Homeowners with lawns of up to about 1,000 m² want a petrol walk-behind push mower that one adult can start, steer and store. Some days they collect the clippings, on others they leave them finely cut on the lawn. The mower meets wet grass, hidden stones, fuel, sun and a damp shed. With no bag fitted, nothing may fly out at the user's feet. It must start from behind the handle, and cutting height must change without tools.

The engine is a purchased vertical-shaft unit: 9 kg, 2.3 kW, governor set to order between 2,800 and 3,400 rpm, with recoil starter and flywheel brake. Its flange takes three 3/8-16 screws on a 203.2 mm circle. Its shaft end is 25 × 80.2 mm with a 4.76 mm keyway and a 3/8-24 thread. Holding the brake off takes about 60 N of cable pull. It comes without a top cover.

We are a garden-machinery maker with metalworking, plastics, finishing and assembly departments, and regular suppliers of castings, forgings, machined parts, rubber, textiles, electrics and fasteners.

| Target | Limit |
|---|---|
| Yearly volume | 200,000 |
| Cutting width (21 in trade class) | 533 ± 5 mm |
| Blade tip speed (safety standard) | ≤ 96.5 m/s |
| Enclosure below cutting edge (safety standard) | ≥ 3 mm |
| Blade stop after release | ≤ 3 s |
| Cutting heights | ≤ 40 to ≥ 85 mm, at least 5 |
| Grip height, every setting | 900–1,000 mm |
| Forward push at grip, no lasting bend | 200 N |
| Hand force on blade control | ≤ 30 N |
| Grass collected | ≥ 45 L, 8 kg |
| Width | ≤ 650 mm |
| Stored length, bag off | ≤ 1,100 mm |
| Dry mass | ≤ 28 kg |
| Factory cost with engine | ≤ €170 |

The designer's answer:

**What the blade and the width limit fix**

The cutting width and the tip speed settle the cutter first. A 533 mm circle at 3,400 rpm runs at 95 m/s, too close to the limit for a governor that drifts. I order 3,100 rpm: π × 0.533 × 3,100 / 60 = 86.5 m/s. Full power then gives 2,300 / 325 = 7.1 N m, and I size the drive for 7.5.

I give the enclosure a flared lip of 288 mm radius, so it is 576 mm wide. Wheels 46 mm wide standing beside it would make 668 mm, over the limit. They therefore stand off its corners, where the round deck draws in. The front ones are 178 mm in diameter and the rear ones 203 mm, because the rear pair carries the bag.

**Steel round the blade, plastic behind it**

The shell could be die-cast aluminium. At 3 mm that is 8.1 kg/m², against 11.8 for 1.5 mm steel. The mass limit doesn't need the saving and the cost limit doesn't want it. I draw the deck from 1.5 mm DC01 and powder coat it. One thickness, large radii and no undercuts suit the press. The holes are pierced after drawing.

The rear is harder. It needs a wall that carries the circle on behind the blade, a chute, handle mounts, axle bearings, a door hinge, bag hooks and height notches. In steel each is another pressing to weld on. At 200,000 a year one injection moulding in 30% glass-filled PP does all of it, held by six thread-forming screws. Its side walls are hollow outward, with ribs along the pull of two side slides. A smaller moulding of the same material carries the front axle.

The blade throws rearward on the right, so the chute lies off centre: 186 mm wide, with a 40° ramp. The bag hangs behind it, between handle legs that leave 366 mm. At 321 mm wide, with a side area of about 0.17 m² and rounded back corners, it holds about 53 L.

**The blade and its drive**

The blade is 57 × 3.5 mm, with its ends stepped down 12 mm so that the middle clears the cut grass. The step costs strength. The outer 109 mm of each arm weighs 0.17 kg and pulls with 0.17 × 0.21 × 325² ≈ 3.8 kN. Across 12 mm that is 45 N m, or about 390 MPa in the flat section before the blade straightens. So the material is 42CrMo4, hardened. Trailing corners turned up by 30° lift the grass.

A sintered adapter brings torque from the keyway to two 8 mm pins. One central screw clamps everything against the shaft's end, over a spring plate that keeps it tight.

**Six heights, two levers**

Four separate wheel levers would mean four adjustments and an uneven deck. One lever for all four wheels needs a link past the blade, and the user lifts the whole machine at once. I use one lever per axle. Each axle is a 12.7 mm rod with cranked arms, 50 mm long in front and 70 mm behind. A pin on a spring-steel lever drops into one of six notches, from 32 to 94.5 mm.

Even if the rear axle bore the whole loaded machine, 33 kg or 325 N, the pin would see 325 × 70 / 96 = 237 N. The pin lies 4.8 mm deep between plastic teeth about 4 mm thick, so that is about 12 MPa on a tooth, and more along the round pin's line of contact; wear is to be tested. The housing gives a little under a full bag, so the rear lever is bent inward to follow it; I estimate 26 N of preload, to be tested. The front notches are in a 2 mm steel plate.

The wheels are ribbed PP hubs with TPE moulded over them, running directly on steel stubs.

**A handle that must also fit the shed**

With a rigid handle the mower is about 1,530 mm long and fails the storage limit. So the upper bow folds forward on two shoulder screws. Stored, the length runs from the front wheels to the bow's ends, 59 mm behind the pivots: 995 mm at the highest cut.

The tube is 22 × 1.5 mm, at 38.5°. A 200 N forward push has 124 N across the legs. The worst section is not at the socket, where each leg sees 143 MPa, but at a 6.8 mm hole through top and bottom, 125 mm below the fold. There each leg takes 124 × 0.889 / 2 = 55 N m, about 193 MPa on the net section. That is too near yield for S235, so the lower legs are S355. The bow sees 97 MPa and stays S235.

The tube ends are pressed flat, which makes the joint without brackets. Each side has a shoulder screw and, 44 mm away, a carriage screw with a wing knob. The push puts about 1.1 kN on each.

The blade control is a wire bail as long as its pivots are far from the grip, 132 mm, so it lands on the tube. The 60 N cable acts on an arm of 41 mm that falls to about 28. Held on the grip, the bail needs about 13 N; even 60 N on the full arm would take only 19 N, without cable friction. The starter rope runs through an eye on the right leg, so the user pulls from behind the handle.

**Bag on, bag off**

The bag's wire frame hangs by a cross rod in two hooks, with its bottom bar against the housing. Eight kilograms of grass, about 330 mm behind the hooks, presses that bar with roughly 300 N. Wire braces carry the load from the middle of the frame's stay to the hoop beside its supports, so the hoop doesn't have to bend. The sides and back are mesh, to let the air out.

When the bag comes off, two torsion springs shut a PP door over the opening. A wedge on its back fills the chute and carries the round wall on, so the clippings are cut again. That saves a separate plug that the user could lose. A polyethylene shield trails behind to stop low stones.

**Bought parts and assembly**

I buy the engine, control cable and its tie, standard screws, nuts, rivets and push nuts. We mould our own PP cover for the engine.

The front and rear ends are built up first, each with its axle; the rear also gets shield, door and springs. Both are screwed to the deck, and the wheels follow. The engine goes on with its cover already fitted, then adapter, blade, spring plate and screw. Handles, bail, cable and rope guide come next, and the bag last.

**Check against the brief**

- Volume: not shown. The main shapes come from press and mould tools, but cycle times and the number of tools must be worked out.
- Cutting width: met, 533 mm.
- Tip speed: met, 86.5 m/s.
- Enclosure: met, 7 mm below the edge at rest.
- Blade stop: to be tested with this blade; over 3 s, the engine needs a stronger brake.
- Heights: met at rest, six from 32 to 94.5 mm. I estimate that the tips rise about 8 mm at speed, which puts the lowest cut right at its limit; to be tested. If they rise further, the blade must be thicker.
- Grip height: met only without play, 905 mm at the lowest cut, 930 mm at the 57 mm cut and 968 mm at the highest. The lower legs are 419 mm long for this: 25 mm less would lower every setting by 25 × sin 38.5° = 15.6 mm, and the lowest would miss at 890 mm. Play of about 0.45 mm at the fold's screws, 44 mm apart, can drop the grip by 6 mm, to 899 mm: a miss, until the holes fit more tightly or the legs are 10 mm longer.
- Push: met in the tubes, 193 MPa against 355. The plastic sockets are to be tested, and so is the fold: with screws only 44 mm apart and clearance in their holes, it can slip and knock, so they should stand further apart.
- Control force: met, at most 19 N by calculation, without cable friction.
- Grass: volume met, 53 L; the 8 kg load is to be tested on the hooks, whose 2.6 mm cheeks must grow if they creep.
- Width: met, 576 mm.
- Stored length: met, 995 mm.
- Mass: met, 24.8 kg.
- Cost: not costed. The steel deck, the single rear moulding and the flattened tube joints serve it, but the €170 must be checked before tools are ordered.
- Nothing thrown at the feet, bag off: not shown. The shut door, the shield and the 3.3 mm plastic wall behind the blade need a thrown-object test, and thicker walls if a stone gets through.
- Stones, fuel, sun and damp: paint and zinc protect most of the steel. A blade-strike test is due, and PP grades that stand sun and petrol must be specified.

Other trade-offs remain. The cutting edge runs inside the flared lip, 20 mm from it, though the wall above has a radius only 12 mm larger than the blade's circle, and 9 mm at a step on the right. The shut door has no lift tab and little finger room; a tab must be added. Folding means taking out two knobs and two screws, which can be lost until they are tethered. With only the rope window open above its skirt, the engine cover could starve the blower, and an air-cooled engine that overheats under plastic, beside its fuel tank, can start a fire. So 22 slots let air in over the blower, 64 cm² in all and 6 mm wide, too narrow for fingers. Whether that is enough isn't shown: before release, engine temperature must be tested with this cover on, and so must the cover's own, 13 mm above the muffler's shield. If either runs too hot, the cover needs more slots or a metal skirt.

design.py (build123d, millimetres) builds the pieces and their assembly, and ends with product, the parts list, where each made piece names the folder of its shop programs. Its other words: bodies: what moves as one, the first standing still; joins: how the copies of a body hold; joints: a tree, each at 0 in the pose drawn; after: joints that move first; holds_by: the pair that keeps a setting, or hand, or load; loose: taken away before the rest moves; flexible: thin and springy; stops: copies that meet at the end of a range; couples: gears, screws, belts and cables; rolls: how it runs on the floor; springs: their two ends; cables: drawn only; order: each copy with the way it comes from, and how far; show: about six seconds of the product at work; comes_out: pulls right out; slack: loose by nature, but captive; along: threaded on before the wire is fixed; in_place: wound, tied or threaded where it sits; limbs: a latch, tab or flap that bends as part of its piece; carries: the load of its use; yearly: how many are made in a year; spec: the ratings, loads, sizes and flows of such a product; aside: pushed off its place meanwhile. Part 1 of 2:

FILE: design.py
"""Walk-behind push lawn mower, 533 mm cut. It faces +x, its right side is -y, and the crankshaft is the z axis."""
from math import acos, asin, atan2, cos, degrees, dist, pi, radians, sin, tan

from build123d import *


draft_angle = 0.6  # of all mouldings
quarter, five_16, three_8 = 6.35, 7.94, 9.53  # unified thread diameters
inch = 25.4

# Deck
deck_sheet, deck_r, lip_r, skirt_z = 1.5, 280, 288, 50
mount_z, sump_hole = 156, 180
hump_half, hump_z, deck_back = 210, 210, -210
mount_r, mount_angles = 101.6, (115, 212, 326)  # 8 in bolt circle of a vertical-shaft engine
top_screws = [(-196, -168), (-196, 168)]  # x, y
side_screws = [(-210, 84), (-210, 125)]  # x, z
cover_bolt_angles, cover_bolt_z = (-32, 0, 32), 97
drain_hole = (196, -35)
joggle_angle, joggle_run, joggle_depth = -96, 27, 3  # a step in the right wall
deck_hole, engine_hole, drain_d = 8.5, 10.5, 6

# Wheels and axles; y sizes are distances from the middle plane
front_r, rear_r, wheel_half, rim_half, tread = 89, 101.5, 23, 19, 5
front_track, rear_track = 256, 249
front_pivot, rear_pivot = (322, 89), (-355, 76)  # x, z
front_crank, rear_crank = 50, 70
rod_d, arm_y, arm_w, arm_sheet = 12.7, 212, 26, 4
lever_y = arm_y + arm_sheet
rod_half, axle_play = lever_y - 2, 0.6
spigot_d, spigot_l, collar_d, collar_l, journal_end, stub_end = 10, 3, 19, 7.5, 45, 58
rivet_d, rivet_hole, rivet_inset = 5, 5.1, 18
cut_height, cut_heights = 57, [32 + 12.5 * k for k in range(6)]
lever_sheet, lever_half, lever_root = 1.4, 10, 20
front_lever, rear_lever = 120, 89  # degrees up from +x
front_lever_l, rear_lever_l, front_foot, rear_foot = 119, 131, 17, 24
front_latch, rear_latch = (65.5, -12), (96, 0)  # the pin's radius, and its angle from the lever
latch_d, latch_shank, notch_w, latch_depth = 7, 4.5, 7.6, 4
front_overrun, rear_overrun = -3, 1.5  # degrees by which the lowest notch is wider, so that the pin drops in with the arm on its stop
front_pin_l, rear_pin_l = 11, 4.8
front_lift, rear_lift = 7, 4.8  # degrees outward, to free the pin
set_at, set_r, set_free = 40, 10, 6  # the rear lever's bend, and the degrees by which it is bent further than it sits
keeper_sheet, keeper_y, keeper_h, keeper_screws = 3, 201, 19, (17, -31)
keeper_edge = 7.5
keeper_drop = rod_d / 2 + 0.3 + keeper_h - keeper_edge
plate_sheet, plate_r, plate_screws = 2, 69, [(25, 32), (50, 118)]  # radius, angle

# Rear housing and front cover: side walls with ribs standing outward
wall, side_y, rim_y = 4, 182.8, 206
roof_z, roof_front, roof_back, back_slope, housing_z = hump_z - deck_sheet, -185, -235, 60, skirt_z
housing_foot, sill_z, cheek_y, cover_low, cover_back = -206, 122, 170.5, 76, 86
deck_boss, deck_pilot, keeper_pilot, plate_pilot = 16, 6.4, 3.8, 5.1  # for thread-forming screws, 0.8 of their diameter
baffle_r, baffle_wall, baffle_draft, shelf_z = 279.3, 3.3, 0.5, 75.5  # the deck's wall, carried on behind the blade
chute_right, chute_left, chute_wall, ramp_angle = -136, 50, 3, 40  # on the side where the blade throws rearward

# Handle, measured down its legs from the folding pivot
fold, handle_angle = (-556.57, 454.56), 38.5
tube_d, tube_wall, lower_y, upper_y, grip_bend = 22, 1.5, 194, 216, 50
grip_at, bail_at, spare_at, guide_at, clamp_at, tie_at, socket_at, stud_at, foot_at = -764, -632, -575, -370, 44, 125, 305, 343, 404
flat_l, flat_over, pad_n, stud_hole, neck = 75, 15, 15.3, 6.8, 8.3
bail_d, bail_l, bail_y, bail_angle = 5, bail_at - grip_at, 188, 92  # it lands squarely on the grip
tab_at, tab_sheet, tab_eye = 52, 2, (28, -22)  # the eye stands ahead of the wire, so that the cable keeps its leverage on the grip
guide_d, guide_eye = 5.6, 7.5

# Door, bag and shield
hinge, hinge_d, door_l, door_half, door_wall, door_face = (-222, 243), 8, 200, 167, 2.5, 8
hinge_bore = hinge_d + 0.3
door_open, door_shut, door_top = 54.5, -54, 91  # degrees up from -x
door_lip, door_heel, panel_x, panel_tilt = 5.5, 10, -104, 1.5
plug_top, plug_foot, plug_gap, plug_flange = 54, 132, 5, 7  # down the door from its hinge
coil_wire, coil_r, coil_pitch, coil_turns, coil_y, spring_leg = 2.4, 9, 2.55, 14, 125.5, 24
frame_d, hanger_d, wire_d, cloth, hoop_y, hoop_bend, loop_bend, stay_y = 9, 8, 6, 1, 155, 14, 9, 140
bag_back, bag_lean, bag_corner = (-845, 525), 5, 60
top_slope, floor_slope, loop_slope, seam, corner_tabs = 14, 11, 23, 10, 3
clip_wall, clip_tail, clip_wrap, long_clip_l, short_clip_l = 1.5, 10, 215, 112, 70
shield_pin, shield_l, shield_half, shield_wall, knuckles, heel_l = (-381, 73), 170, 176.8, 2.5, 7, 27

# Blade, on a 25 mm x 3-5/32 in crankshaft end with a 3/16 in keyway and a 3/8-24 thread
blade_half, blade_w, blade_sheet, blade_bend = 265, 57, 3.5, 10
blade_rise, blade_step, blade_ramp = 12, 130, 25
wing_l, wing_skew, wing_angle, wing_round, edge_l, edge_angle = 95, 20, 30, 5, 100, 30
shaft_d, shaft_l, key_w, pin_x, pin_d, adapter_h, adapter_flange = 25, 80.2, 4.76, 32, 8, 30, 7
support_sheet, bell_r, bell_seat, bell_h = 3, 19, 9.5, 0.8
blade_hole, pin_hole = 10, pin_d + 0.3
blade_z = cut_height + blade_rise
adapter_z, shaft_end = blade_z + blade_sheet, mount_z - shaft_l

# Engine
shroud_z, shroud_wall = 268, 2.5
shroud_screws = [(-74, -108, 312), (-74, 108, 312), (158, 0, 298)]  # each has a straight way from below
rope_exit = (-92, -73, 354)
brake_pivot, brake_l, brake_swing = (-22, 80, 232), 60, 26
brake_arm, brake_free, brake_fitted = 32, 42, 56  # its spring's place on the lever, and lengths


def polar(r, angle, about=(0, 0)):
    return about[0] + r * cos(radians(angle)), about[1] + r * sin(radians(angle))


def right(y, about=(0, 0)):
    """The side view at y from the middle, on the right; its normal points outward."""
    return Plane((about[0], -y, about[1]), x_dir=(1, 0, 0), z_dir=(0, -1, 0))


def flank(y, z, lean):
    """A face of the right side wall through y at height z, leaning outward by lean as it rises."""
    return Plane((0, -y, z), x_dir=(1, 0, 0), z_dir=(0, -cos(radians(lean)), -sin(radians(lean))))


def back_x(z):
    """The housing's sloping back at height z."""
    return roof_back - (roof_z - z) / tan(radians(back_slope))


def on_handle(along, across=0):
    """x and z of a place beside the handle's centre line."""
    return polar(across, 90 - handle_angle, polar(along, -handle_angle, fold))


def crank_angle(wheel_r, pivot, crank, height=cut_height):
    return degrees(asin((wheel_r + cut_height - height - pivot[1]) / crank))


front_arm, rear_arm = 180 - crank_angle(front_r, front_pivot, front_crank), crank_angle(rear_r, rear_pivot, rear_crank)
front_turns = [180 - crank_angle(front_r, front_pivot, front_crank, h) - front_arm for h in cut_heights]
rear_turns = [crank_angle(rear_r, rear_pivot, rear_crank, h) - rear_arm for h in cut_heights]
front_centre, rear_centre = polar(front_crank, front_arm, front_pivot), polar(rear_crank, rear_arm, rear_pivot)
handle = Pos(fold[0], 0, fold[1]) * Rot(0, handle_angle, 0)

# The bag's hoop follows the housing's back, and the door's lip rests on the clips of its top bar.
bottom_bar, kink, hanger_weld = ((back_x(z) - 9.5, z) for z in (112, 218, 196))
wire_offset = (frame_d + wire_d) / 2
hanger = polar((frame_d + hanger_d) / 2, 90 + back_slope, hanger_weld)
lip_corner = polar(door_lip, 270 - door_open, polar(door_l - door_wall, 180 - door_open, hinge))
top_bar = polar(7, -top_slope, polar(-frame_d / 2 - cloth - clip_wall, 90 - top_slope, lip_corner))
bag_half = hoop_y + frame_d / 2 + cloth


def outline(points, inset=0):
    """A face through corners (x, y) or (x, y, radius)."""
    with BuildSketch() as face:
        Polygon(*[p[:2] for p in points], align=None)
        for p in points:
            if len(p) > 2:
                fillet(face.vertices().sort_by_distance((*p[:2], 0))[0], p[2])
        if inset:
            offset(amount=-inset)
    return face.sketch


def lathed(points):
    """A round body from its corners (r, z)."""
    with BuildPart() as body:
        with BuildSketch(Plane.XZ):
            add(outline(points))
        revolve()
    return body.part


def bent(corners, radius, d, bore=0):
    """Wire or tube through corners."""
    with BuildPart() as body:
        with BuildLine() as path:
            FilletPolyline(*corners, radius=radius)
        with BuildSketch(Plane(corners[0], z_dir=Vector(corners[1]) - corners[0])):
            Circle(d / 2)
            if bore:
                Circle(bore / 2, mode=Mode.SUBTRACT)
        sweep(path=path.wire())
    return body.part


def flange(radius, sheet, angle, leg, width):
    """A bend that starts on the y axis at the underside of a sheet, turns down by angle, and runs on for leg."""
    with BuildPart() as body:
        with BuildSketch(Plane.XZ):
            with BuildLine():
                arc = CenterArc((0, -radius), radius + sheet / 2, 90, -angle)
                if leg:
                    Line(arc @ 1, arc @ 1 + (arc % 1) * leg)
            trace(line_width=sheet)
        extrude(amount=width / 2, both=True)
    return body.part


def fin(points, y, top):
    """An upright rib at y on the right, top thick at its highest corner and drafted on both faces."""
    high = max(p[1] for p in points)
    with BuildPart() as body:
        with BuildSketch(right(y)):
            add(outline(points))
        extrude(amount=top + 2, both=True)
        split(bisect_by=flank(y - top / 2, high, draft_angle))
        split(bisect_by=flank(y + top / 2, high, -draft_angle), keep=Keep.BOTTOM)
    return body.part


# ---------------------------------------------------------------- deck and cutter

def joggle(inset):
    """What the wall gives way behind its step; it runs out toward the hump."""
    r, end = deck_r - inset, joggle_angle - joggle_run
    with BuildPart() as body:
        with Locations(polar(joggle_depth / sin(radians(joggle_run)), end - 90)):
            add(lathed([(r, 170), (r, 86 - inset / 2), (r + 12, 74 - inset / 2), (r + 12, 170)]))
        split(bisect_by=Plane(Rot(0, 0, end - 1) * Location(Plane.XZ)), keep=Keep.BOTTOM)
        split(bisect_by=Plane(Rot(0, 0, joggle_angle) * Pos(deck_r, 0) * Rot(0, 0, 45) * Location(Plane.XZ)).offset(-inset))
    return body.part


def deck_form(inset, low=skirt_z - 8, back=deck_back - 30):
    """The drawn shape: a dished dome with a stepped skirt, and a hump that leads the grass rearward."""
    with BuildPart() as form:
        with BuildSketch(Plane.XZ):
            add(outline([(-20, 0), (lip_r, 0), (lip_r, 66, 14), (deck_r, 80, 14), (deck_r, 161, 50), (138, 141, 20), (120, mount_z, 12), (-20, mount_z)], inset))
            split(bisect_by=Plane.YZ)
        revolve()
        with BuildPart() as hump:
            with BuildSketch(Plane.XZ):
                add(outline([(-340, -10), (-118, -10), (-118, 130), (-164, hump_z, 34), (-340, hump_z)], inset))
            extrude(amount=hump_half - inset, both=True)
            fillet([e for e in hump.edges() if abs(e.center().Y) > 200 and e.center().Z > 135 and e.center().X > -330], 28 - inset)
        split(bisect_by=Plane.XY.offset(low))
        split(bisect_by=Plane.YZ.offset(back))
        fillet([e for e in form.edges() if e.center().Z > low + 1 and e.center().X > back + 1 and sharp(form.part, e)], 12 + inset)
        add(joggle(inset), mode=Mode.SUBTRACT)
        with BuildSketch(Plane(Rot(0, 0, -77) * Pos(201, 0, 152 - inset) * Rot(0, -8, 0))):  # label recess
            RectangleRounded(38 + inset, 100 + inset, 17 + inset / 2)
        extrude(amount=-4, taper=45, mode=Mode.SUBTRACT)
        with BuildSketch(Plane((top_screws[0][0], 0, hump_z - 1 - inset))):  # bead across the hump
            RectangleRounded(19 - inset, 270 - inset, 9 - inset / 2)
        extrude(amount=2.2, taper=45)
    return form.part


def sharp(part, edge):
    normals = [f.normal_at(edge @ 0.5) for f in part.faces() if any(edge.is_same(e) for e in f.edges())]
    return len(normals) == 2 and normals[0].dot(normals[1]) < 0.99


def make_deck():
    with BuildPart() as deck:
        add(deck_form(0))
        add(deck_form(deck_sheet, skirt_z - 12, deck_back - 34), mode=Mode.SUBTRACT)
        with BuildSketch(Plane.XZ):
            Polygon((deck_back - 18, skirt_z), (300, skirt_z), (300, hump_z + 5), (deck_back, hump_z + 5), (deck_back, hump_z - 5), (deck_back - 8, hump_z - 16), align=None)
        extrude(amount=300, both=True, mode=Mode.INTERSECT)
        with BuildSketch(Plane.XY.offset(130)):
            Circle(sump_hole / 2)
            with Locations([polar(mount_r, a) for a in mount_angles]):
                Circle(engine_hole / 2)
            with Locations(top_screws):
                Circle(deck_hole / 2)
            with Locations(drain_hole):
                Circle(drain_d / 2)
        extrude(amount=100, mode=Mode.SUBTRACT)
        with BuildSketch(Plane.XZ):
            with Locations(side_screws):
                Circle(deck_hole / 2)
        extrude(amount=hump_half + 5, both=True, mode=Mode.SUBTRACT)
        with Locations([radial(deck_r, a) for a in cover_bolt_angles]):
            Cylinder(deck_hole / 2, 10, mode=Mode.SUBTRACT)
    return deck.part


def radial(r, angle):
    """On a cover bolt's axis, with z outward."""
    return Rot(0, 0, angle) * Pos(r, 0, cover_bolt_z) * Rot(0, 90, 0)


wing_fold = Pos(blade_half - wing_l, blade_w / 2) * Rot(0, 0, -wing_skew)  # x runs along the fold, y into the wing
fold_l, wing_bend = wing_l / cos(radians(wing_skew)), radians(wing_angle) * (blade_bend + 0.43 * blade_sheet)


def wing_span(s):
    """Where the blade's back and its tip lie along the fold, s into the wing."""
    return s / tan(radians(wing_skew)), fold_l - s * tan(radians(wing_skew))


def wing():
    """The trailing corner, turned up along a slanted fold that runs out at both edges, without a notch."""
    steps = [(Pos(0, 0, blade_sheet + blade_bend) * Rot(k * wing_angle, 0, 0) * Pos(0, 0, -blade_sheet - blade_bend), wing_span(k * wing_bend)) for k in (0, 0.25, 0.5, 0.75, 1)]
    with BuildPart() as body:
        for place, (a, b) in steps:
            with BuildSketch(Plane(place * Location(Plane.XZ))):
                with Locations((a, 0)):
                    Rectangle(b - a, blade_sheet, align=Align.MIN)
        loft()
        with BuildSketch(Plane(place)):
            add(outline([(a, 0), (b, 0), (*polar((b - a) * cos(radians(wing_skew)), wing_skew, (a, 0)), wing_round)]))
        extrude(amount=blade_sheet)
    return body.part


def make_blade():
    """Underside of the raised middle at z = 0. It turns clockwise seen from above."""
    mid_r = blade_bend + blade_sheet / 2
    foot = blade_step + blade_rise / tan(radians(blade_ramp))
    with BuildPart() as half:
        with BuildSketch(Plane.XZ.shift_origin((0, 0, blade_sheet / 2))):
            with BuildLine():
                FilletPolyline((0, 0), (blade_step, 0), (foot, -blade_rise), (blade_half, -blade_rise), radius=mid_r)
            trace(line_width=blade_sheet)
        extrude(amount=blade_w / 2, both=True)
        split(bisect_by=Plane(wing_fold * Location(Plane.XZ)))
        with Locations(Pos(0, 0, -blade_rise) * wing_fold):
            add(wing())
        with BuildSketch(Plane.YZ.offset(blade_half)):  # cutting edge
            edge = (-blade_w / 2, -blade_rise)
            Polygon(edge, polar(10, edge_angle, edge), polar(10, 90, edge), align=None)
        extrude(amount=-edge_l, mode=Mode.SUBTRACT)
    with BuildPart() as blade:
        with PolarLocations(0, 2):
            add(half.part)
        Hole(blade_hole / 2)
        with GridLocations(2 * pin_x, 0, 2, 1):
            Hole(pin_hole / 2)
    return blade.part


def make_blade_adapter():
    with BuildPart() as adapter:  # it fits a 25 mm engine shaft with a 3/16 in keyway
        with BuildSketch():
            add(outline([(-62, 0, 11), (0, -26, 24), (62, 0, 11), (0, 26, 24)]))
        extrude(amount=adapter_flange)
        Cylinder(19, adapter_h, align=(Align.CENTER, Align.CENTER, Align.MIN))
        fillet(adapter.edges(Select.NEW).filter_by_position(Axis.Z, adapter_flange - 0.1, adapter_flange + 0.1), 1.5)
        with BuildSketch():  # drive pins
            with GridLocations(2 * pin_x, 0, 2, 1):
                Circle(pin_d / 2)
        extrude(amount=0.3 - blade_sheet)
        Hole(blade_hole / 2)
        with BuildSketch(Plane.XY.offset(shaft_end - adapter_z)):  # bore with its key; the shaft's end bears on its floor
            Circle(shaft_d / 2 + 0.05)
            with Locations((0, shaft_d / 2)):
                Rectangle(key_w - 0.1, 4.6, mode=Mode.SUBTRACT)
        extrude(amount=adapter_h, mode=Mode.SUBTRACT)
    return adapter.part


def support_plan():
    return outline([(-72, 0, 10), (0, -23, 30), (72, 0, 10), (0, 23, 30)])


def bell(lift):
    """All that lies under the support's inner face (lift 0) or its outer one."""
    return lathed([(0, -20), (90, -20), (90, lift), (bell_r, lift, 30 - lift), (bell_seat, bell_h + lift, 20 + lift), (0, bell_h + lift)])


def make_blade_support():
    """A spring plate with a bell under the screw's head, which keeps the screw tight as the paint beds in."""
    with BuildPart() as support:  # drawn as it is made; the screw presses the bell flat
        with BuildSketch():
            add(support_plan())
            Circle(blade_hole / 2, mode=Mode.SUBTRACT)
        extrude(amount=2 * support_sheet)
        add(bell(support_sheet), mode=Mode.INTERSECT)
        add(bell(0), mode=Mode.SUBTRACT)
    return support.part


# ---------------------------------------------------------------- rear housing and front cover

def tray(points, pocket, y, z):
    """A right side wall with a rim that stands outward; its inner face passes through y at height z."""
    with BuildPart() as body:
        with BuildSketch(right(side_y - 7)):
            add(outline(points))
        extrude(amount=rim_y - side_y + 7, taper=draft_angle)
        with BuildSketch(right(rim_y)):
            add(outline(pocket, wall - 0.4))
        extrude(amount=side_y - rim_y, taper=draft_angle, mode=Mode.SUBTRACT)
        split(bisect_by=flank(y, z, draft_angle))
    return body.part


def boss(at, d, y, pilot):
    """A screw boss on the right side wall, out to y."""
    with BuildPart() as body:
        with BuildSketch(right(side_y, at)):
            Circle(d / 2)
        extrude(amount=y - side_y, taper=draft_angle)
        with BuildSketch(right(y, at)):
            Circle(pilot / 2 + 0.1)
        extrude(amount=side_y - y, taper=0.5, mode=Mode.SUBTRACT)
    return body.part


def bearing(pivot):
    """The saddle of an axle, with the bosses of its keeper."""
    with BuildPart() as body:
        with BuildSketch(right(side_y, pivot)):
            add(outline([(-10.5, -rod_d / 2), (10.5, -rod_d / 2), (10.5, 10.5, 10), (-10.5, 10.5, 10)]))
        extrude(amount=arm_y - axle_play - side_y, taper=draft_angle)
        for x in keeper_screws:
            add(boss((pivot[0] + x, pivot[1] - keeper_drop), 10, keeper_y, keeper_pilot))
    return body.part


def slot(at):
    """The way in from below for an axle."""
    with BuildPart() as body:
        with BuildSketch(right(arm_y, at)):
            with Locations((0, -25)):
                SlotCenterToCenter(50, rod_d + 0.7, rotation=90)
        extrude(amount=side_y - 5 - arm_y, taper=0.5)
    return body.part


def notches(turns, lever, latch, overrun, length, width):
    """Where a lever's pin lies at each height, about the pivot; they reach from under the pin outward."""
    with BuildSketch() as places:
        for turn in turns:
            more = overrun * (turn == turns[0])
            with Locations(Rot(0, 0, lever + latch[1] + turn + more / 2) * Pos(latch[0] - latch_d / 2 - 1, 0)):
                Rectangle(length, width + radians(abs(more)) * latch[0], align=(Align.MIN, Align.CENTER))
    return places.sketch


housing_flank, cover_flank = (178.2, housing_z), (178.6, 58)


lip_x, lip_wall = hinge[0] - coil_r - coil_wire / 2 + 0.2, 2.8
deck_inside = hump_half - deck_sheet


def drum(r, lean):
    """A cone about the crankshaft, of radius r at the housing's foot, that leans outward by lean."""
    return lathed([(0, 30), *[(r + (z - housing_z) * tan(radians(lean)), z) for z in (30, 300)], (0, 300)])


def chute(grow):
    """The way out for the grass, grown by grow: a ramp from just above the blade to the sill, between two cheeks."""
    sill, front = (back_x(sill_z) + 2, sill_z - grow / cos(radians(ramp_angle))), lip_x - lip_wall - 0.1
    with BuildPart() as body:
        with BuildSketch(Plane.XZ):
            Polygon((-330, sill[1]), sill, (front, sill[1] - (front - sill[0]) * tan(radians(ramp_angle))), (front, roof_z + 5), (-330, roof_z + 5), align=None)
        extrude(amount=side_y, both=True)
        split(bisect_by=flank(grow - chute_right, sill_z, draft_angle), keep=Keep.BOTTOM)
        split(bisect_by=flank(-grow - chute_left, sill_z, -draft_angle))
    return body.part


def toe(grow):
    """Low down, the baffle's end turns outward to meet the deck behind its flared lip."""
    with BuildPart() as body:
        with BuildSketch(Plane.XY.offset(shelf_z + grow)):
            Polygon((-212.5 - grow, -181), (-202 - grow, -hump_half), (-170, -hump_half), (-170, -181), align=None)
        extrude(amount=30 - shelf_z, dir=(0, 0, 1), taper=draft_angle if grow else -draft_angle)
    return body.part


def baffle_end():
    """The baffle runs on outside the side wall, and closes the corner of the deck's hump."""
    y, z = 0.5 - deck_inside, roof_z - 0.5
    with BuildPart() as body:
        add([drum(baffle_r + baffle_wall, -baffle_draft), toe(3)])
        with BuildSketch(Plane.YZ.offset(-187.5)):
            add(outline([(-175, housing_z), (y, housing_z), (y, z, 26), (-175, z)]))
        extrude(amount=-40, mode=Mode.INTERSECT)
        add(drum(baffle_r, -baffle_draft), mode=Mode.SUBTRACT)
    return body.part


def ahead_of_back(depth):
    """The side view of all that lies under the roof, and more than depth ahead of the sloping back."""
    shift = depth / sin(radians(back_slope))
    return outline([(back_x(30) + shift, 30), (-150, 30), (-150, roof_z - wall), (back_x(roof_z - wall) + shift, roof_z - wall)])


def housing_room():
    """The cutting chamber under the roof, and the hollow behind its baffle, open to the ground."""
    with BuildPart() as under:
        with BuildSketch(Plane.XZ):
            add(ahead_of_back(chute_wall))
        extrude(amount=250, both=True)
    with BuildPart() as hollow:
        add(under.part)
        split(bisect_by=flank(-chute_right, housing_z, -draft_angle), keep=Keep.BOTTOM)
        split(bisect_by=flank(chute_right, housing_z, draft_angle))
        add([drum(baffle_r + baffle_wall - 0.8, baffle_draft), chute(chute_wall)], mode=Mode.SUBTRACT)
    with BuildPart() as room:
        add(drum(baffle_r, -baffle_draft))
        add(under.part, mode=Mode.INTERSECT)
        add([toe(0), toe(0).mirror(Plane.XZ), hollow.part])
    return room.part


pocket_y = chute_wall - chute_right


def side_pocket():
    """Between the baffle and the back, the corner is hollow from the side."""
    with BuildPart() as pocket:
        with BuildSketch(right(rim_y + 1)):
            add(ahead_of_back(chute_wall - 0.4))
        extrude(amount=pocket_y - rim_y - 1, taper=draft_angle)
        add(drum(baffle_r + baffle_wall, -baffle_draft), mode=Mode.SUBTRACT)
    return pocket.part

def stud_core(height):
    """The upright pin that leaves a hole for the handle's stud in the socket's upper rib."""
    x, z = on_handle(stud_at, (tube_d / 2 + pad_n) / 2)
    with BuildPart() as core:
        with BuildSketch(Plane((x, -lower_y, z - 7))):
            SlotOverall(stud_hole + 1.6, stud_hole)
        extrude(amount=height + 7)
    return core.part

def handle_socket():
    """The block that takes the lower handle, with flat seats for the knob and the square nut."""
    along = Plane(handle * Location(right(side_y - 7)))
    with BuildPart() as socket:
        with BuildSketch(along):
            with Locations(((socket_at + foot_at + 4) / 2, 0)):
                Rectangle(foot_at + 4 - socket_at, 29.8)
            with GridLocations(15.2, 0, 2, 1), Locations((stud_at, -13)):  # buttresses that take the stud's pull, and keep its nut from turning
                Rectangle(3.4, 36, align=(Align.CENTER, Align.MAX))
        extrude(amount=rim_y - side_y + 7, taper=draft_angle)
        with BuildSketch(along):
            with Locations((stud_at, 0.5)):
                Rectangle(20, 2 * pad_n - 1)
            with Locations((stud_at, -1)):
                Rectangle(13, 2 * pad_n - 2)
        extrude(amount=28)
        split(bisect_by=flank(*housing_flank, draft_angle))
    return socket.part


def make_rear_housing():
    hx, hz = hinge
    tower = [(-220, housing_z), (*on_handle(foot_at + 9, 14.4), 6), on_handle(socket_at + 1, 14.4), on_handle(socket_at + 1, -14.4), (-366, 188, 30), (-420, 170, 14), (-416, housing_z)]
    with BuildPart() as housing:
        add(tray(tower, [(-219.5, 0), *tower[1:-1], (-414, 0)], *housing_flank))
        with BuildSketch(Plane.XZ):  # roof and sloping back
            Polygon((back_x(housing_z), housing_z), (housing_foot, housing_z), (roof_front, roof_z), (roof_back, roof_z), align=None)
        extrude(amount=side_y)
        # cheek with the hinge lug and the bag's hook, and saddle of the hinge rod
        x, z = hanger
        add(fin([(hx + 11, 200), (hx + 10.4, hz + 10.5, 10), (hx - 13, hz + 10.5, 10), (x + 5, 222, 10), (x + 4.2, z - hanger_d / 2, 4), (x - 3.4, z - hanger_d / 2, 4),
                 (x - 8.2, z + 18, 2), (x - 17, z + 18, 3), (x - 18, 132)], cheek_y, 2.6))
        add(fin([(hx + 9, 200), (hx + 7, hz), (hx - 7, hz), (hx - 8, 200)], 12, 2.6))
        # the bag's bottom bar slides down this rib; it is upright for as far as the hook reaches, so that the load seats the bag
        rest_x = bottom_bar[0] + frame_d / 2
        add(fin([(rest_x - 0.05, 100), (rest_x + 0.3, 134), (back_x(198) + 1, 198)], hoop_y - hoop_bend + 0.5, 2))
        with BuildSketch(right(0)):
            with Locations(hinge, shield_pin):
                Circle(hinge_bore / 2)
        extrude(amount=side_y, mode=Mode.SUBTRACT)
        with BuildSketch(right(side_y, rear_pivot)):  # ribs from the axle to the socket and the webs
            for angle, length in ((60, 159), (33, 100), (9, 60), (140, 81)):
                with Locations(Rot(0, 0, angle) * Pos(9, 0)):
                    Rectangle(length - 9, 2.6, align=(Align.MIN, Align.CENTER))
        extrude(amount=16, taper=draft_angle)
        add(side_pocket(), mode=Mode.SUBTRACT)
        add(baffle_end())
        for z, end in (*((z, x - 5) for x, z in side_screws), (165, -203)):  # webs from the back to the baffle and the deck's screws
            with BuildSketch(right(side_y + 14)):
                with Locations((end, z)):
                    Rectangle(end - back_x(z) - 1.8, 2.4, align=(Align.MAX, Align.CENTER))
            extrude(amount=pocket_y - side_y - 15, taper=-draft_angle)
        with BuildSketch(right(deck_inside)):  # bosses of the deck's side screws
            with Locations(side_screws):
                Circle(deck_boss / 2 - 0.2)
        extrude(amount=-32, taper=-draft_angle)
        with BuildSketch(right(deck_inside)):
            with Locations(side_screws):
                Circle(deck_pilot / 2 + 0.1)
        extrude(amount=-32, taper=0.5, mode=Mode.SUBTRACT)
        with BuildSketch(right(side_y, rear_pivot)):  # the arm's stop at the lowest cut
            with Locations(Rot(0, 0, rear_arm + rear_turns[0]) * Pos(62, arm_w / 2)):
                Rectangle(3.6, 25, align=(Align.CENTER, Align.MIN))
        extrude(amount=lever_y - 1 - side_y, taper=draft_angle)
        add(handle_socket())
        with BuildSketch(Plane(handle * Location(right(rim_y + 1)))):
            with Locations((foot_at + 0.4, 0)):
                Rectangle(foot_at - socket_at + 10, tube_d + 0.6, align=(Align.MAX, Align.CENTER))
        extrude(amount=side_y - rim_y - 1, taper=draft_angle, mode=Mode.SUBTRACT)
        add(stud_core(10), mode=Mode.SUBTRACT)
        with BuildSketch(Plane(handle * Pos(stud_at, -rim_y, -tube_d / 2 + 0.5))):
            SlotCenterToCenter(2 * (rim_y - lower_y), stud_hole, rotation=90)
        extrude(amount=tube_d / 2 - pad_n - 0.6, mode=Mode.SUBTRACT)
        add(bearing(rear_pivot))
        add(slot(rear_pivot), mode=Mode.SUBTRACT)
        mirror(about=Plane.XZ)
        add([housing_room(), chute(0)], mode=Mode.SUBTRACT)
        with BuildSketch(Plane.XY.offset(roof_z - 1)):  # bosses of the deck's top screws
            with Locations(top_screws):
                Circle(deck_boss / 2 + 0.1)
        extrude(amount=-19, taper=draft_angle)
        with BuildSketch(Plane.XY.offset(roof_z)):
            with Locations(top_screws):
                Circle(deck_pilot / 2 + 0.1)
        extrude(amount=-21, taper=0.5, mode=Mode.SUBTRACT)
        # two lips under the hinge: the springs bear on the rear one, and the front one closes on the heel of the open door
        for x, top in ((lip_x, hz - 12), (hx + 1, hz - 18.3)):
            with BuildSketch(Plane((x, 0, roof_z - 2.5))):
                Rectangle(lip_wall, 2 * door_half - 10, align=(Align.MAX, Align.CENTER))
            extrude(amount=top - roof_z + 2.5, taper=draft_angle)
        # the height quadrant, on the right only: a notched arc whose ends rise to stop the lever
        low, high, top = rear_lever + rear_turns[0], rear_lever + rear_turns[-1], lever_y - rear_pin_l + latch_depth
        for y, start, end, thick in ((side_y, high - 13, low + 13, 4.6), (top, high - 12.8, high - 6.6, 3.8), (top, low + 6.6, low + 12.8, 3.8)):
            with BuildSketch(right(y, rear_pivot)):
                with BuildLine():
                    CenterArc((0, 0), rear_latch[0], start, end - start)
                trace(line_width=thick)
            extrude(amount=top - y or 8, taper=draft_angle)
        with BuildSketch(right(top, rear_pivot)):
            add(notches(rear_turns, rear_lever, rear_latch, rear_overrun, 10, notch_w))
        extrude(amount=-latch_depth - 1.5, taper=draft_angle, mode=Mode.SUBTRACT)
    return housing.part


def nose(inset):
    """The right half of the cover's skin: a panel creased in the middle, between a band along its edge and a swell beside the wheel."""
    with BuildPart() as body:
        for y, swell in ((0, 3), (139, -2), (143, 1), (160, 3), (side_y, 3)):
            top = 133 + swell - inset
            front = 354 + swell / 2 - inset
            with BuildSketch(right(y)):
                add(outline([(190, 40), (front + 2, 40), (front + 1.2, 82.5 - inset / 2), (front - 0.6, 84 - inset / 2), (front - 1, top - 26, 22 - inset), (190, top)]))
        loft(ruled=True)
    return body.part


def under_nose():
    """All that lies under the skin's lower edge, which has a notch beside the wheel."""
    with BuildPart() as body:
        with BuildSketch(Plane.XZ):
            Polygon((150, 30), (400, 30), (400, cover_low), (345, cover_low), (295, cover_back), (150, cover_back), align=None)
        extrude(amount=side_y)
        with BuildSketch(Plane.YZ.offset(345)):
            add(outline([(-168, 70), (-156, 70), (-158, 87, 3.5), (-166, 87, 3.5)]))
        extrude(amount=55)
    return body.part


def cover_room():
    with BuildPart() as room:  # hollow from below
        add(nose(wall - 0.5))
        Cone(deck_r + 3, deck_r + 3 + 150 * tan(radians(draft_angle)), 150, align=(Align.CENTER, Align.CENTER, Align.MIN), mode=Mode.SUBTRACT)
        add(under_nose())
        split(bisect_by=flank(side_y - 3, 58, -draft_angle), keep=Keep.BOTTOM)
    return room.part


def bolt_cores():
    """Three pins from behind that leave slots for the bolts."""
    with BuildPart() as cores:
        for angle in cover_bolt_angles:
            x, y = polar(deck_r + 2, angle)
            with BuildSketch(Plane((x + 7, y, cover_bolt_z), x_dir=(0, 1, 0), z_dir=(-1, 0, 0))):
                SlotOverall(deck_hole + 1.5, deck_hole)
            extrude(amount=x - 180)
    return cores.part


def make_front_cover():
    px, pz = front_pivot
    arch = [(px - 71, 58), (px + 33, 58), (px + 31.5, pz + 68, 26), (px - 68, pz + 68, 66)]
    with BuildPart() as cover:
        add(nose(0))
        with Locations((0, 0, cover_back)):  # against the deck's wall
            Cone(deck_r, deck_r + 60 * tan(radians(draft_angle)), 60, align=(Align.CENTER, Align.CENTER, Align.MIN), mode=Mode.SUBTRACT)
        add(under_nose(), mode=Mode.SUBTRACT)
        add(tray(arch, [(px - 72.7, 0), (px + 33.9, 0), *arch[2:]], *cover_flank))
        add(cover_room(), mode=Mode.SUBTRACT)
        add(bearing(front_pivot))
        for r, a in plate_screws:
            add(boss(polar(r, a, front_pivot), 12.6, rim_y, plate_pilot))
        add(slot(front_pivot), mode=Mode.SUBTRACT)
        with BuildSketch(right(rim_y, front_pivot)):
            add(notches(front_turns, front_lever, front_latch, front_overrun, 16, notch_w + 1.4))
        extrude(amount=-2, mode=Mode.SUBTRACT)
        mirror(about=Plane.XZ)
        with BuildSketch(right(-side_y, front_pivot)):  # the left arm's stop at the lowest cut
            with Locations(Rot(0, 0, front_arm + front_turns[0]) * Pos(40, -arm_w / 2)):
                Rectangle(3.4, 30, align=(Align.CENTER, Align.MAX))
        extrude(amount=side_y - lever_y + 1, taper=draft_angle)
        with BuildSketch(right(rim_y, front_pivot)):  # the rim rises to stop the lever at the highest cut
            with Locations(polar(lever_half - 0.15, front_lever + front_turns[-1] + 90, polar(66.3, front_lever + front_turns[-1]))):
                Rectangle(2.6, 20, align=Align.MAX)
        extrude(amount=lever_y + 13 - rim_y, taper=draft_angle)
        add(bolt_cores(), mode=Mode.SUBTRACT)
    return cover.part


# ---------------------------------------------------------------- axles and wheels

def make_height_plate():
    end = front_lever + front_latch[1] + front_turns[-1] + 11
    with BuildPart() as plate:
        with BuildSketch():
            add(outline([(15, 1, 4), (32, 1, 4), (32, 80), (-80, 80), polar(80, end), (*polar(42, end), 6), (*polar(41, 135), 10), (-8, 22, 10), (12, 19, 10)]))
            Circle(plate_r, mode=Mode.INTERSECT)
            add(notches(front_turns, front_lever, front_latch, front_overrun, 14, notch_w), mode=Mode.SUBTRACT)
            fillet([v for v in vertices() if abs(Vector(v).length - front_latch[0] + latch_d / 2 + 1) < 0.5], 2)
            with Locations([polar(r, a) for r, a in plate_screws]):
                Circle(3.3, mode=Mode.SUBTRACT)
        extrude(amount=plate_sheet)
    return plate.part


def make_axle_keeper():
    span = keeper_screws[0] - keeper_screws[1]
    with BuildPart() as keeper:
        with BuildSketch():
            with Locations((0, keeper_h / 2 - keeper_edge)):
                RectangleRounded(span + 2 * keeper_edge, keeper_h, 4)
            with GridLocations(span, 0, 2, 1):
                Circle(2.7, mode=Mode.SUBTRACT)
        extrude(amount=keeper_sheet)
    return keeper.part


def make_axle_rod():
    with BuildPart() as rod:  # it ends inside the arms, for plug welds
        Cylinder(rod_d / 2, 2 * rod_half)
    return rod.part


def rivet_radii(crank):
    return rivet_inset, crank - rivet_inset


def make_arm(crank):
    with BuildPart() as arm:
        with BuildSketch():
            with Locations((crank / 2, 0)):
                SlotCenterToCenter(crank, arm_w)
            Circle(rod_d / 2 + 0.05, mode=Mode.SUBTRACT)
            with Locations((crank, 0)):
                Circle(spigot_d / 2 + 0.05, mode=Mode.SUBTRACT)
            with Locations([(r, 0) for r in rivet_radii(crank)]):
                Circle(rivet_hole / 2, mode=Mode.SUBTRACT)
        extrude(amount=arm_sheet)
    return arm.part


def make_front_arm():
    return make_arm(front_crank)


def make_rear_arm():
    return make_arm(rear_crank)


def stub_profile(thread_d):
    r, c, t = rod_d / 2, collar_d / 2, thread_d / 2
    return [(0, -spigot_l), (spigot_d / 2, -spigot_l), (spigot_d / 2, 0), (c - 0.5, 0), (c, 0.5), (c, collar_l - 0.5), (c - 0.5, collar_l), (r, collar_l),
            (r, journal_end - 0.2), (r - 0.2, journal_end), (t, journal_end), (t, stub_end), (0, stub_end)]


def make_wheel_stub():
    """A 1/2 in journal and a 3/8-16 thread."""
    return lathed(stub_profile(three_8))


def make_lever(length, latch, foot, foot_w, crank, root_r, slot=0):
    """A leaf along x with a barbed tip for its knob, and a foot along the arm."""
    edge = [(length - 22, lever_half, 6), (length - 14, 5, 3), (length - 8, 5), (length - 8, 5.6), (length - 4, 5), (length, 5)]
    pin = polar(*latch)
    with BuildPart() as lever:
        with BuildSketch():
            add(outline([(0, -lever_half), *[(x, -y, *r) for x, y, *r in edge], *edge[::-1], (0, lever_half)]))
            with Locations(Rot(0, 0, foot)):
                RectangleRounded(crank - collar_d / 2 - 1, foot_w, 3, align=(Align.MIN, Align.CENTER))
            Circle(13)
            fillet(vertices().sort_by_distance((*polar(20, foot / 2), 0))[0], root_r)
            with Locations(Pos(pin[0], pin[1] / 2) * Rot(0, 0, 90)):
                RectangleRounded(abs(pin[1]) + 13, 13, 6)
            with Locations(pin):
                Circle(latch_shank / 2 + 0.05, mode=Mode.SUBTRACT)
            with Locations([polar(r, foot) for r in rivet_radii(crank)]):
                Circle(rivet_hole / 2, mode=Mode.SUBTRACT)
            if slot:
                with Locations((slot, 1.5)):
                    SlotOverall(22, 5, mode=Mode.SUBTRACT)
        extrude(amount=lever_sheet)
    return lever.part


def make_front_lever():
    return make_lever(front_lever_l, front_latch, front_arm - front_lever, front_foot, front_crank, 3, 85)


def rear_lever_blank():
    return make_lever(rear_lever_l, rear_latch, rear_arm - rear_lever, rear_foot, rear_crank, 8)


set_angle = degrees(atan2(rear_pin_l - latch_depth, rear_latch[0] + 2 - set_at))  # it lies on the outer edge of the teeth
set_end = set_at + radians(set_angle) * (set_r + lever_sheet / 2)
set_tip = Pos(set_at, 0, -set_r) * Rot(0, set_angle, 0) * Pos(-set_end, 0, set_r)


def make_rear_lever():
    """Bent inward, it presses on the quadrant and follows it as the housing gives under the wheels' load."""
    flat = rear_lever_blank()
    with BuildPart() as lever:
        add(flat)
        split(bisect_by=Plane.YZ.offset(set_at), keep=Keep.BOTTOM)
        with Locations((set_at, 0, 0)):
            add(flange(set_r, lever_sheet, set_angle, 0, 2 * lever_half))
        with Locations(set_tip):
            add(flat.split(Plane.YZ.offset(set_end)))
    return lever.part


def pin_profile(length):
    """A latch pin under its lever, peened over on top."""
    r, s = latch_d / 2, latch_shank / 2
    return [(0, -length), (r - 0.4, -length), (r, 0.4 - length), (r, 0), (s, 0), (s, lever_sheet), (s + 1, lever_sheet), (s + 0.4, lever_sheet + 1), (0, lever_sheet + 1)]


def make_front_pin():
    return lathed(pin_profile(front_pin_l))


def make_rear_pin():
    return lathed(pin_profile(rear_pin_l))


knob_slot = (9.8, lever_sheet - 0.2)  # the rubber stretches over the tip and its barbs


def make_lever_knob():
    """The lever's tip ends at the origin."""
    with BuildPart() as knob:
        with BuildSketch():
            add(outline([(-12, -10, 3), (19, -19, 14), (19, 19, 14), (-12, 10, 3)]))
        extrude(amount=3, both=True, taper=4)
        fillet(knob.edges().group_by(Axis.Z)[0] + knob.edges().group_by(Axis.Z)[-1], 1.5)
        with Locations(Pos(9, 0, 3), Pos(9, 0, -3) * Rot(180, 0, 0)):  # thumb hollows
            Cone(6, 7.5, 1.3, align=(Align.CENTER, Align.CENTER, Align.MAX), mode=Mode.SUBTRACT)
        Box(20, *knob_slot, align=(Align.MAX, Align.CENTER, Align.CENTER), mode=Mode.SUBTRACT)
    return knob.part


def hub_sizes(r, track):
    """Radii of the tread's edge and the dish; heights of the hub's inner end and the nut's seat."""
    return r - 20.5, r - 32, lever_y + collar_l + 0.3 - track, lever_y + journal_end - 0.4 - track


def hub_form(r, track):
    """The hub as a solid, z outward from the wheel's middle plane; the tread wraps its rim."""
    side, dish, inner, seat = hub_sizes(r, track)
    return lathed([(0, inner), (9.5, inner), (9.7, -rim_half), (r - tread + 0.4, -rim_half), (r - tread, rim_half, 4), (side + 0.2, rim_half), (side, wheel_half), (side - 2, wheel_half), (dish, 15), (13.4, 15), (13, seat), (0, seat)])


def hub_bore(r, track):
    """Two drafted pins meet in the middle."""
    inner, seat = hub_sizes(r, track)[2:]
    return lathed([(0, inner), (rod_d / 2 + 0.3, inner), (rod_d / 2 + 0.1, (inner + seat) / 2), (rod_d / 2 + 0.3, seat), (0, seat)])


def make_hub(r, track):
    side, dish, inner, seat = hub_sizes(r, track)
    with BuildPart() as room:  # cored and ribbed from the inner side
        add(lathed([(9.7, -rim_half), (10.1, seat - 3), (16, seat - 3), (16.3, 12), (dish + 1, 12), (side - 3.2, 17.5), (side - 2.6, -rim_half)]))
        add(lathed([(side - 0.4, -rim_half), (side + 0.1, 16), (r - 8, 16, 1.5), (r - 7.4, -rim_half)]))
        with BuildSketch(Plane.XY.offset(20)):
            with PolarLocations(r / 2 + 4, 8):
                Rectangle(r - 8, 2.4)
        extrude(amount=-26, taper=draft_angle, mode=Mode.SUBTRACT)
    with BuildPart() as hub:
        add(hub_form(r, track))
        add(room.part, mode=Mode.SUBTRACT)
        add(hub_bore(r, track), mode=Mode.SUBTRACT)
    return hub.part


def make_front_hub():
    return make_hub(front_r, front_track)


def make_rear_hub():
    return make_hub(rear_r, rear_track)


def make_tread(r):
    side = r - 20.5
    return lathed([(side, wheel_half), (side + 0.2, rim_half), (r - tread, rim_half, 4), (r - tread + 0.4, -rim_half), (r - 7.2, -rim_half), (r - 7.4, -wheel_half), (r - 0.5, -wheel_half, 7), (r, 0), (r - 0.5, wheel_half, 7)])


def make_front_tread():
    return make_tread(front_r)


def make_rear_tread():
    return make_tread(rear_r)


# ---------------------------------------------------------------- door, shield and bag

def shut_back(a):
    """How deep the door's side reaches at a from the hinge, so that it shuts on the housing's back."""
    tilt = radians(back_slope + door_shut)
    gap = (back_x(hinge[1]) - hinge[0]) * sin(radians(back_slope))
    return -(gap / cos(tilt) + a * tan(tilt))


door_rim = [(45, -door_heel), (-15, -door_heel), (-35, shut_back(35)), (-160, shut_back(160)), (-180, -door_lip), (-door_l - 30, -door_lip)]
plug_place = Pos(panel_x, 0, door_face - 2 - door_wall) * Rot(0, -panel_tilt, 0) * Rot(180, 0, 0)  # on the back of the door's panel


def door_place(angle):
    return Pos(hinge[0], 0, hinge[1]) * Rot(0, angle, 0)


def door_form(inset):
    with BuildPart() as form:
        with BuildSketch(Plane.XY.offset(-30)):
            add(outline([(14.5, -door_half, 4), (14.5, door_half, 4), (-door_l - 0.5, door_half, 14), (-door_l - 0.5, -door_half, 14)], inset))
        extrude(amount=30 + door_face - inset, taper=1)
        fillet(form.edges().group_by(Axis.Z)[-1], 3.2 - inset)
        with BuildSketch(Plane(Pos(panel_x, 0, door_face - 2 - inset) * Rot(0, -panel_tilt, 0)).offset(6)):  # sunk panel
            RectangleRounded(140 + inset, 294 + inset, 16 + inset / 2)
        extrude(amount=-6, taper=45, mode=Mode.SUBTRACT)
        with BuildSketch(Plane((-4, 0, door_face - 1 - inset))):  # bead along the hinge
            RectangleRounded(24 - inset, 238 - inset, 5 - inset / 2)
        extrude(amount=3, taper=45)
    return form.part


def under_rim():
    with BuildPart() as body:
        with BuildSketch(Plane.XZ):
            Polygon(*door_rim, (door_rim[-1][0], -60), (door_rim[0][0], -60), align=None)
        extrude(amount=door_half + 30, both=True)
        with BuildSketch(Plane.YZ.offset(10 - door_l)):  # notch for the bag's loop
            add(outline([(-16, -10), (16, -10), (14, 1.5, 2), (-14, 1.5, 2)]))
        extrude(amount=-40)
    return body.part


def make_rear_door():
    """The hinge is the y axis, the outer face looks up."""
    with BuildPart() as door:
        add(door_form(0))
        add(door_form(door_wall), mode=Mode.SUBTRACT)
        with BuildSketch(Plane.XY.offset(4)):  # rib that shuts on the housing under the sill
            with Locations((-158, 0)):
                Rectangle(2, 296)
        extrude(amount=-30, taper=draft_angle)
        add(under_rim(), mode=Mode.SUBTRACT)
        with BuildSketch(Plane.XY.offset(door_face + 3)):  # room for the springs and the saddles
            with Locations([(4, s * (coil_y + coil_l / 2)) for s in (-1, 1)]):
                Rectangle(41, coil_l + coil_wire + 1.6)
            with Locations((7, 0)):
                Rectangle(30, 34)
        extrude(amount=-24, taper=draft_angle, mode=Mode.SUBTRACT)
        with Locations(Rot(90, 0, 0)):
            Cylinder(hinge_bore / 2, 2 * door_half + 2, mode=Mode.SUBTRACT)
    return door.part


plug_x, plug_y = (-plug_foot - panel_x, -plug_top - panel_x), (plug_gap - chute_left, -plug_gap - chute_right)


def plug_form(inset):
    """A wedge whose face lies on the baffle's circle when the door is shut, and whose foot swings clear of the sill."""
    (foot, top), (y0, y1) = plug_x, plug_y
    with BuildPart() as form:
        for z, lean in ((0, 0), (70, 1)):
            with BuildSketch(Plane.XY.offset(z)):
                x0, x1, a, b = foot + 16 * lean, top - 2 * lean, y0 + 2 * lean, y1 - 2 * lean
                add(outline([(x0, a, 6), (x1, a, 6), (x1, b, 6), (x0, b, 6)], inset))
        loft()
        add((door_place(door_shut) * plug_place).inverse() * drum(baffle_r + inset, 0), mode=Mode.SUBTRACT)
    return form.part


def make_mulch_plug():
    """It fills the chute when the bag is off, so that the clippings go round again. Its flange is welded to the door."""
    with BuildPart() as plug:
        with BuildSketch():
            with Locations((sum(plug_x) / 2, sum(plug_y) / 2)):
                RectangleRounded(plug_x[1] - plug_x[0] + 2 * plug_flange, plug_y[1] - plug_y[0] + 2 * plug_flange, 10)
        extrude(amount=door_wall)
        add(plug_form(0))
        add(plug_form(door_wall), mode=Mode.SUBTRACT)
    return plug.part


hinge_half, hinge_end, hinge_head, hinge_point = cheek_y + 1.6, 6, (12, 2), 0.3


def headed_rod(half):
    r, (across, high), tip = hinge_d / 2, hinge_head, -half - hinge_end
    return lathed([(0, tip), (r - hinge_point, tip), (r, tip + hinge_point), (r, half), (across / 2, half), (across / 2, half + high), (0, half + high)])


def make_hinge_rod():
    return headed_rod(hinge_half)

def make_shield_rod():
    return headed_rod(side_y)


spring_wrap = 360 * coil_turns + door_open
spring_preload = 210  # degrees wound up, with the door open on the bag
spring_rise, spring_hook, hook_bend = door_face + coil_wire / 2, 20, 5

coil_l = coil_pitch * spring_wrap / 360


def spring_path():
    """The right spring in the side view: a leg down the housing's lip, the coil, and a leg hooked over the door."""
    coil = Helix(coil_pitch, coil_l, coil_r, lefthand=True).rotate(Axis.Z, 180)
    knee = coil @ 1 + Vector(*polar(spring_rise, 90 - door_open))
    return Line(coil @ 0, coil @ 0 - Vector(0, spring_leg)), coil, FilletPolyline(coil @ 1, knee, knee + Vector(*polar(spring_hook, 180 - door_open)), radius=hook_bend)


def make_right_spring():
    leg, coil, hook = spring_path()
    with BuildPart() as spring:
        ends = [k / (3 * coil_turns) for k in range(3 * coil_turns + 1)]
        for path, at in (*((coil.edge().trim(a, b), a) for a, b in zip(ends, ends[1:])), (leg, 0), (hook, 1)):
            with BuildSketch(Plane(coil @ at, z_dir=coil % at)):
                Circle(coil_wire / 2)
            sweep(path=path)
    return spring.part


def make_left_spring():
    return make_right_spring().mirror(Plane.XY)


knuckle_l = 2 * shield_half / knuckles
knuckle_ys = [(k + 0.5) * knuckle_l - shield_half for k in range(knuckles)]
shield_rest = degrees(asin((shield_pin[1] - 1.15) / shield_l))
shield_swing = 90 + shield_rest - degrees(atan2(rear_pivot[1] - shield_pin[1], rear_pivot[0] - shield_pin[0]) + asin((rod_d / 2 + 1) / dist(rear_pivot, shield_pin)))


def make_trailing_shield():
    """Its hinge is a row of half rings, by turns under and over the rod. Two heels meet the axle before it stands upright, so that it always falls back."""
    with BuildPart() as shield:
        with BuildSketch():
            add(outline([(0, -shield_half), (0, shield_half), (-40, shield_half, 20), (-shield_l, 162, 3), (-shield_l, -162, 3), (-40, -shield_half, 20)]))
        extrude(amount=shield_wall / 2, both=True)
        with BuildSketch():  # heels
            with Locations((0, knuckle_ys[1]), (0, knuckle_ys[-2])):
                Rectangle(shield_wall, knuckle_l - 8)
        extrude(amount=heel_l, taper=draft_angle)
        with Locations(Rot(90, 0, 0)):
            Cylinder(hinge_bore / 2 + shield_wall, 2 * shield_half)
            Hole(hinge_bore / 2)
        for ys, way in ((knuckle_ys[::2], 1), (knuckle_ys[1::2], -1)):
            with BuildSketch():
                with Locations([(0, y) for y in ys]):
                    Rectangle(hinge_bore + 0.1, knuckle_l + 0.2)
            extrude(amount=8 * way, taper=-2, mode=Mode.SUBTRACT)
    return shield.part


hoop_corners = [(x, y, z) for (x, z), y in ((bottom_bar, 0.1), (bottom_bar, hoop_y), (kink, hoop_y), (top_bar, hoop_y), (top_bar, -hoop_y), (kink, -hoop_y), (bottom_bar, -hoop_y), (bottom_bar, -0.1))]
stay_l = (top_bar[0] - bag_back[0] - 12) / cos(radians(top_slope))
stay_corners = [(-frame_d / 2, -stay_y, 0), (-stay_l, -stay_y, 0), (-stay_l, stay_y, 0), (-frame_d / 2, stay_y, 0)]
loop_corners = [(2, -9.5, 0), (-128, -9.5, 0), (-128, 9.5, 0), (2, 9.5, 0)]
stay_bend, hanger_half, hanger_gap = bag_corner - 12, cheek_y + 5, 10
upper_leg = degrees(atan2(top_bar[1] - kink[1], top_bar[0] - kink[0]))
brace_run = [polar(-along, -top_slope, top_bar) for along in (210, 270)]
strut_angle = degrees(atan2(brace_run[1][1] - bottom_bar[1], brace_run[1][0] - bottom_bar[0]))
brace_corners = [(*p, 0) for p in ((back_x(205) - 6, 205), *brace_run, polar(5.2, strut_angle, polar(1.6, back_slope, bottom_bar)))]


def make_bag_hoop():
    return bent(hoop_corners, hoop_bend, frame_d)  # its ends are butt-welded


def make_bag_stay():
    return bent(stay_corners, stay_bend, frame_d)


def make_bag_loop():
    return bent(loop_corners, loop_bend, wire_d)


def make_bag_hanger():
    with BuildPart() as rod:
        Cylinder(hanger_d / 2, 2 * hanger_half)
    return rod.part


def make_bag_brace():
    """A tie from beside the hanger and a strut from the hoop's bottom corner carry the middle of the stay, so that the load doesn't bend the hoop."""
    return bent(brace_corners, loop_bend, wire_d)


def clip_section():
    """A J-channel about the wire: its tail is sewn on the cloth, and its hook snaps over the hoop."""
    with BuildSketch() as section:
        with BuildLine():
            hook = CenterArc((0, cloth / 2), (frame_d + cloth + clip_wall) / 2, 90, -clip_wrap)
            Line(hook @ 0, hook @ 0 - Vector(clip_tail, 0))
        trace(line_width=clip_wall)
    return section.sketch


def make_clip(length):
    with BuildPart() as clip:
        add(clip_section().face())
        extrude(amount=length / 2, both=True)
    return clip.part


def make_long_clip():
    return make_clip(long_clip_l)


def make_short_clip():
    return make_clip(short_clip_l)


def bag_plan(inset):
    half, corner = bag_half - inset, bag_corner - inset
    return outline([(700, -half), (700, half), (inset, half, corner), (inset, -half, corner)])


def bag_edge(bar, slope, side, x):
    """Height of the top (side 1) or the floor (side -1) at x."""
    return bar[1] + (bar[0] - x) * tan(radians(slope)) + side * (frame_d / 2 + cloth) / cos(radians(slope))


bag_side = [(bottom_bar[0], bag_edge(bottom_bar, floor_slope, -1, bottom_bar[0])), bottom_bar, kink, top_bar, (top_bar[0], bag_edge(top_bar, top_slope, 1, top_bar[0]))]


def make_bag_wall():
    """Both sides and the back in one piece of mesh, through which the air leaves."""
    far = bag_back[0] - 40
    with BuildPart() as band:
        with BuildSketch(Plane(Pos(bag_back[0], 0, bag_back[1]) * Rot(0, bag_lean, 0))):
            add(bag_plan(0))
            add(bag_plan(cloth), mode=Mode.SUBTRACT)
        extrude(amount=450, both=True)
        with BuildSketch(Plane.XZ):
            Polygon(*bag_side, (far, bag_edge(top_bar, top_slope, 1, far)), (far, bag_edge(bottom_bar, floor_slope, -1, far)), align=None)
            with Locations(hanger):
                Circle(hanger_gap, mode=Mode.SUBTRACT)
        extrude(amount=bag_half, mode=Mode.INTERSECT)
        mirror(about=Plane.XZ)
    return band.part


def panel_plan(bar, slope, side, gap):
    """A panel's flat face, and its seam allowances, which are notched round the corners: (x, y, direction, angle, width)."""
    skew, corner = slope - bag_lean, bag_corner - 3 * cloth
    reach = (bar[0] - bag_back[0]) * cos(radians(bag_lean)) - (bar[1] - bag_back[1]) * sin(radians(bag_lean)) - 3 * cloth
    back = (reach + side * (frame_d / 2 - cloth) * sin(radians(skew))) / cos(radians(skew))
    left = [polar(corner, 90 + 90 * k / corner_tabs, (corner - back, bag_half - bag_corner)) for k in range(corner_tabs + 1)]
    rim = [(0, left[0][1]), *left, *[(x, -y) for x, y in left[::-1]], (0, -left[0][1])]
    folds = []
    for a, b in zip(rim, rim[1:]):
        way = degrees(atan2(a[0] - b[0], b[1] - a[1]))
        folds.append(((a[0] + b[0]) / 2, (a[1] + b[1]) / 2, way, 90 - side * skew * cos(radians(way)), dist(a, b) - (10 if 0 in (a[0], b[0]) else 4)))
    with BuildSketch() as face:
        Polygon(*rim, align=None)
        if gap:
            Rectangle(gap, gap, mode=Mode.SUBTRACT)
    return face.sketch, folds


top_panel, floor_panel = (top_bar, top_slope, 1, 32), (bottom_bar, floor_slope, -1, 0)


def make_panel(*sizes):
    """The hoop's bar is the y axis. The close-woven cloth lies above it, with its seam allowances turned down."""
    face, folds = panel_plan(*sizes)
    with BuildPart() as panel:
        with BuildSketch(Plane.XY.offset(frame_d / 2)):
            add(face)
        extrude(amount=cloth)
        for x, y, way, angle, width in folds:
            with Locations(Pos(x, y, frame_d / 2) * Rot(0, 0, way)):
                add(flange(cloth, cloth, angle, seam, width))
    return panel.part


def make_bag_top():
    return make_panel(*top_panel)


def make_bag_floor():
    return make_panel(*floor_panel)


# ---------------------------------------------------------------- handle

def flattened():
    """A tube's end pressed flush to +y, from x = 0 to where it is round again."""
    width, shift = pi * (tube_d - tube_wall) / 2 + tube_wall, tube_d / 2 - tube_wall
    with BuildPart() as end:
        with BuildSketch(Plane.YZ.shift_origin((0, shift, 0))):
            SlotOverall(width, 2 * tube_wall, rotation=90)
        extrude(amount=flat_l)
        for inset, mode in ((0, Mode.ADD), (tube_wall - 0.05, Mode.SUBTRACT)):
            with BuildSketch(Plane.YZ.shift_origin((0, shift, 0)).offset(flat_l)):
                SlotOverall(width - 2 * inset, 2 * (tube_wall - inset), rotation=90)
            with BuildSketch(Plane.YZ.offset(flat_run)):
                with BuildLine():
                    for start in (45, 135, 225, 315):
                        CenterArc((0, 0), tube_d / 2 - (tube_wall if inset else 0), start, 90)
                make_face()
            loft(mode=mode)
    return end.part


flat_run = flat_l + 1.2 * tube_d
upper_end = clamp_at + flat_over
leg_holes = [(0, 6.5, 0), (clamp_at, 8.2, 0), (tie_at, stud_hole, 90), (stud_at, stud_hole, 90)]
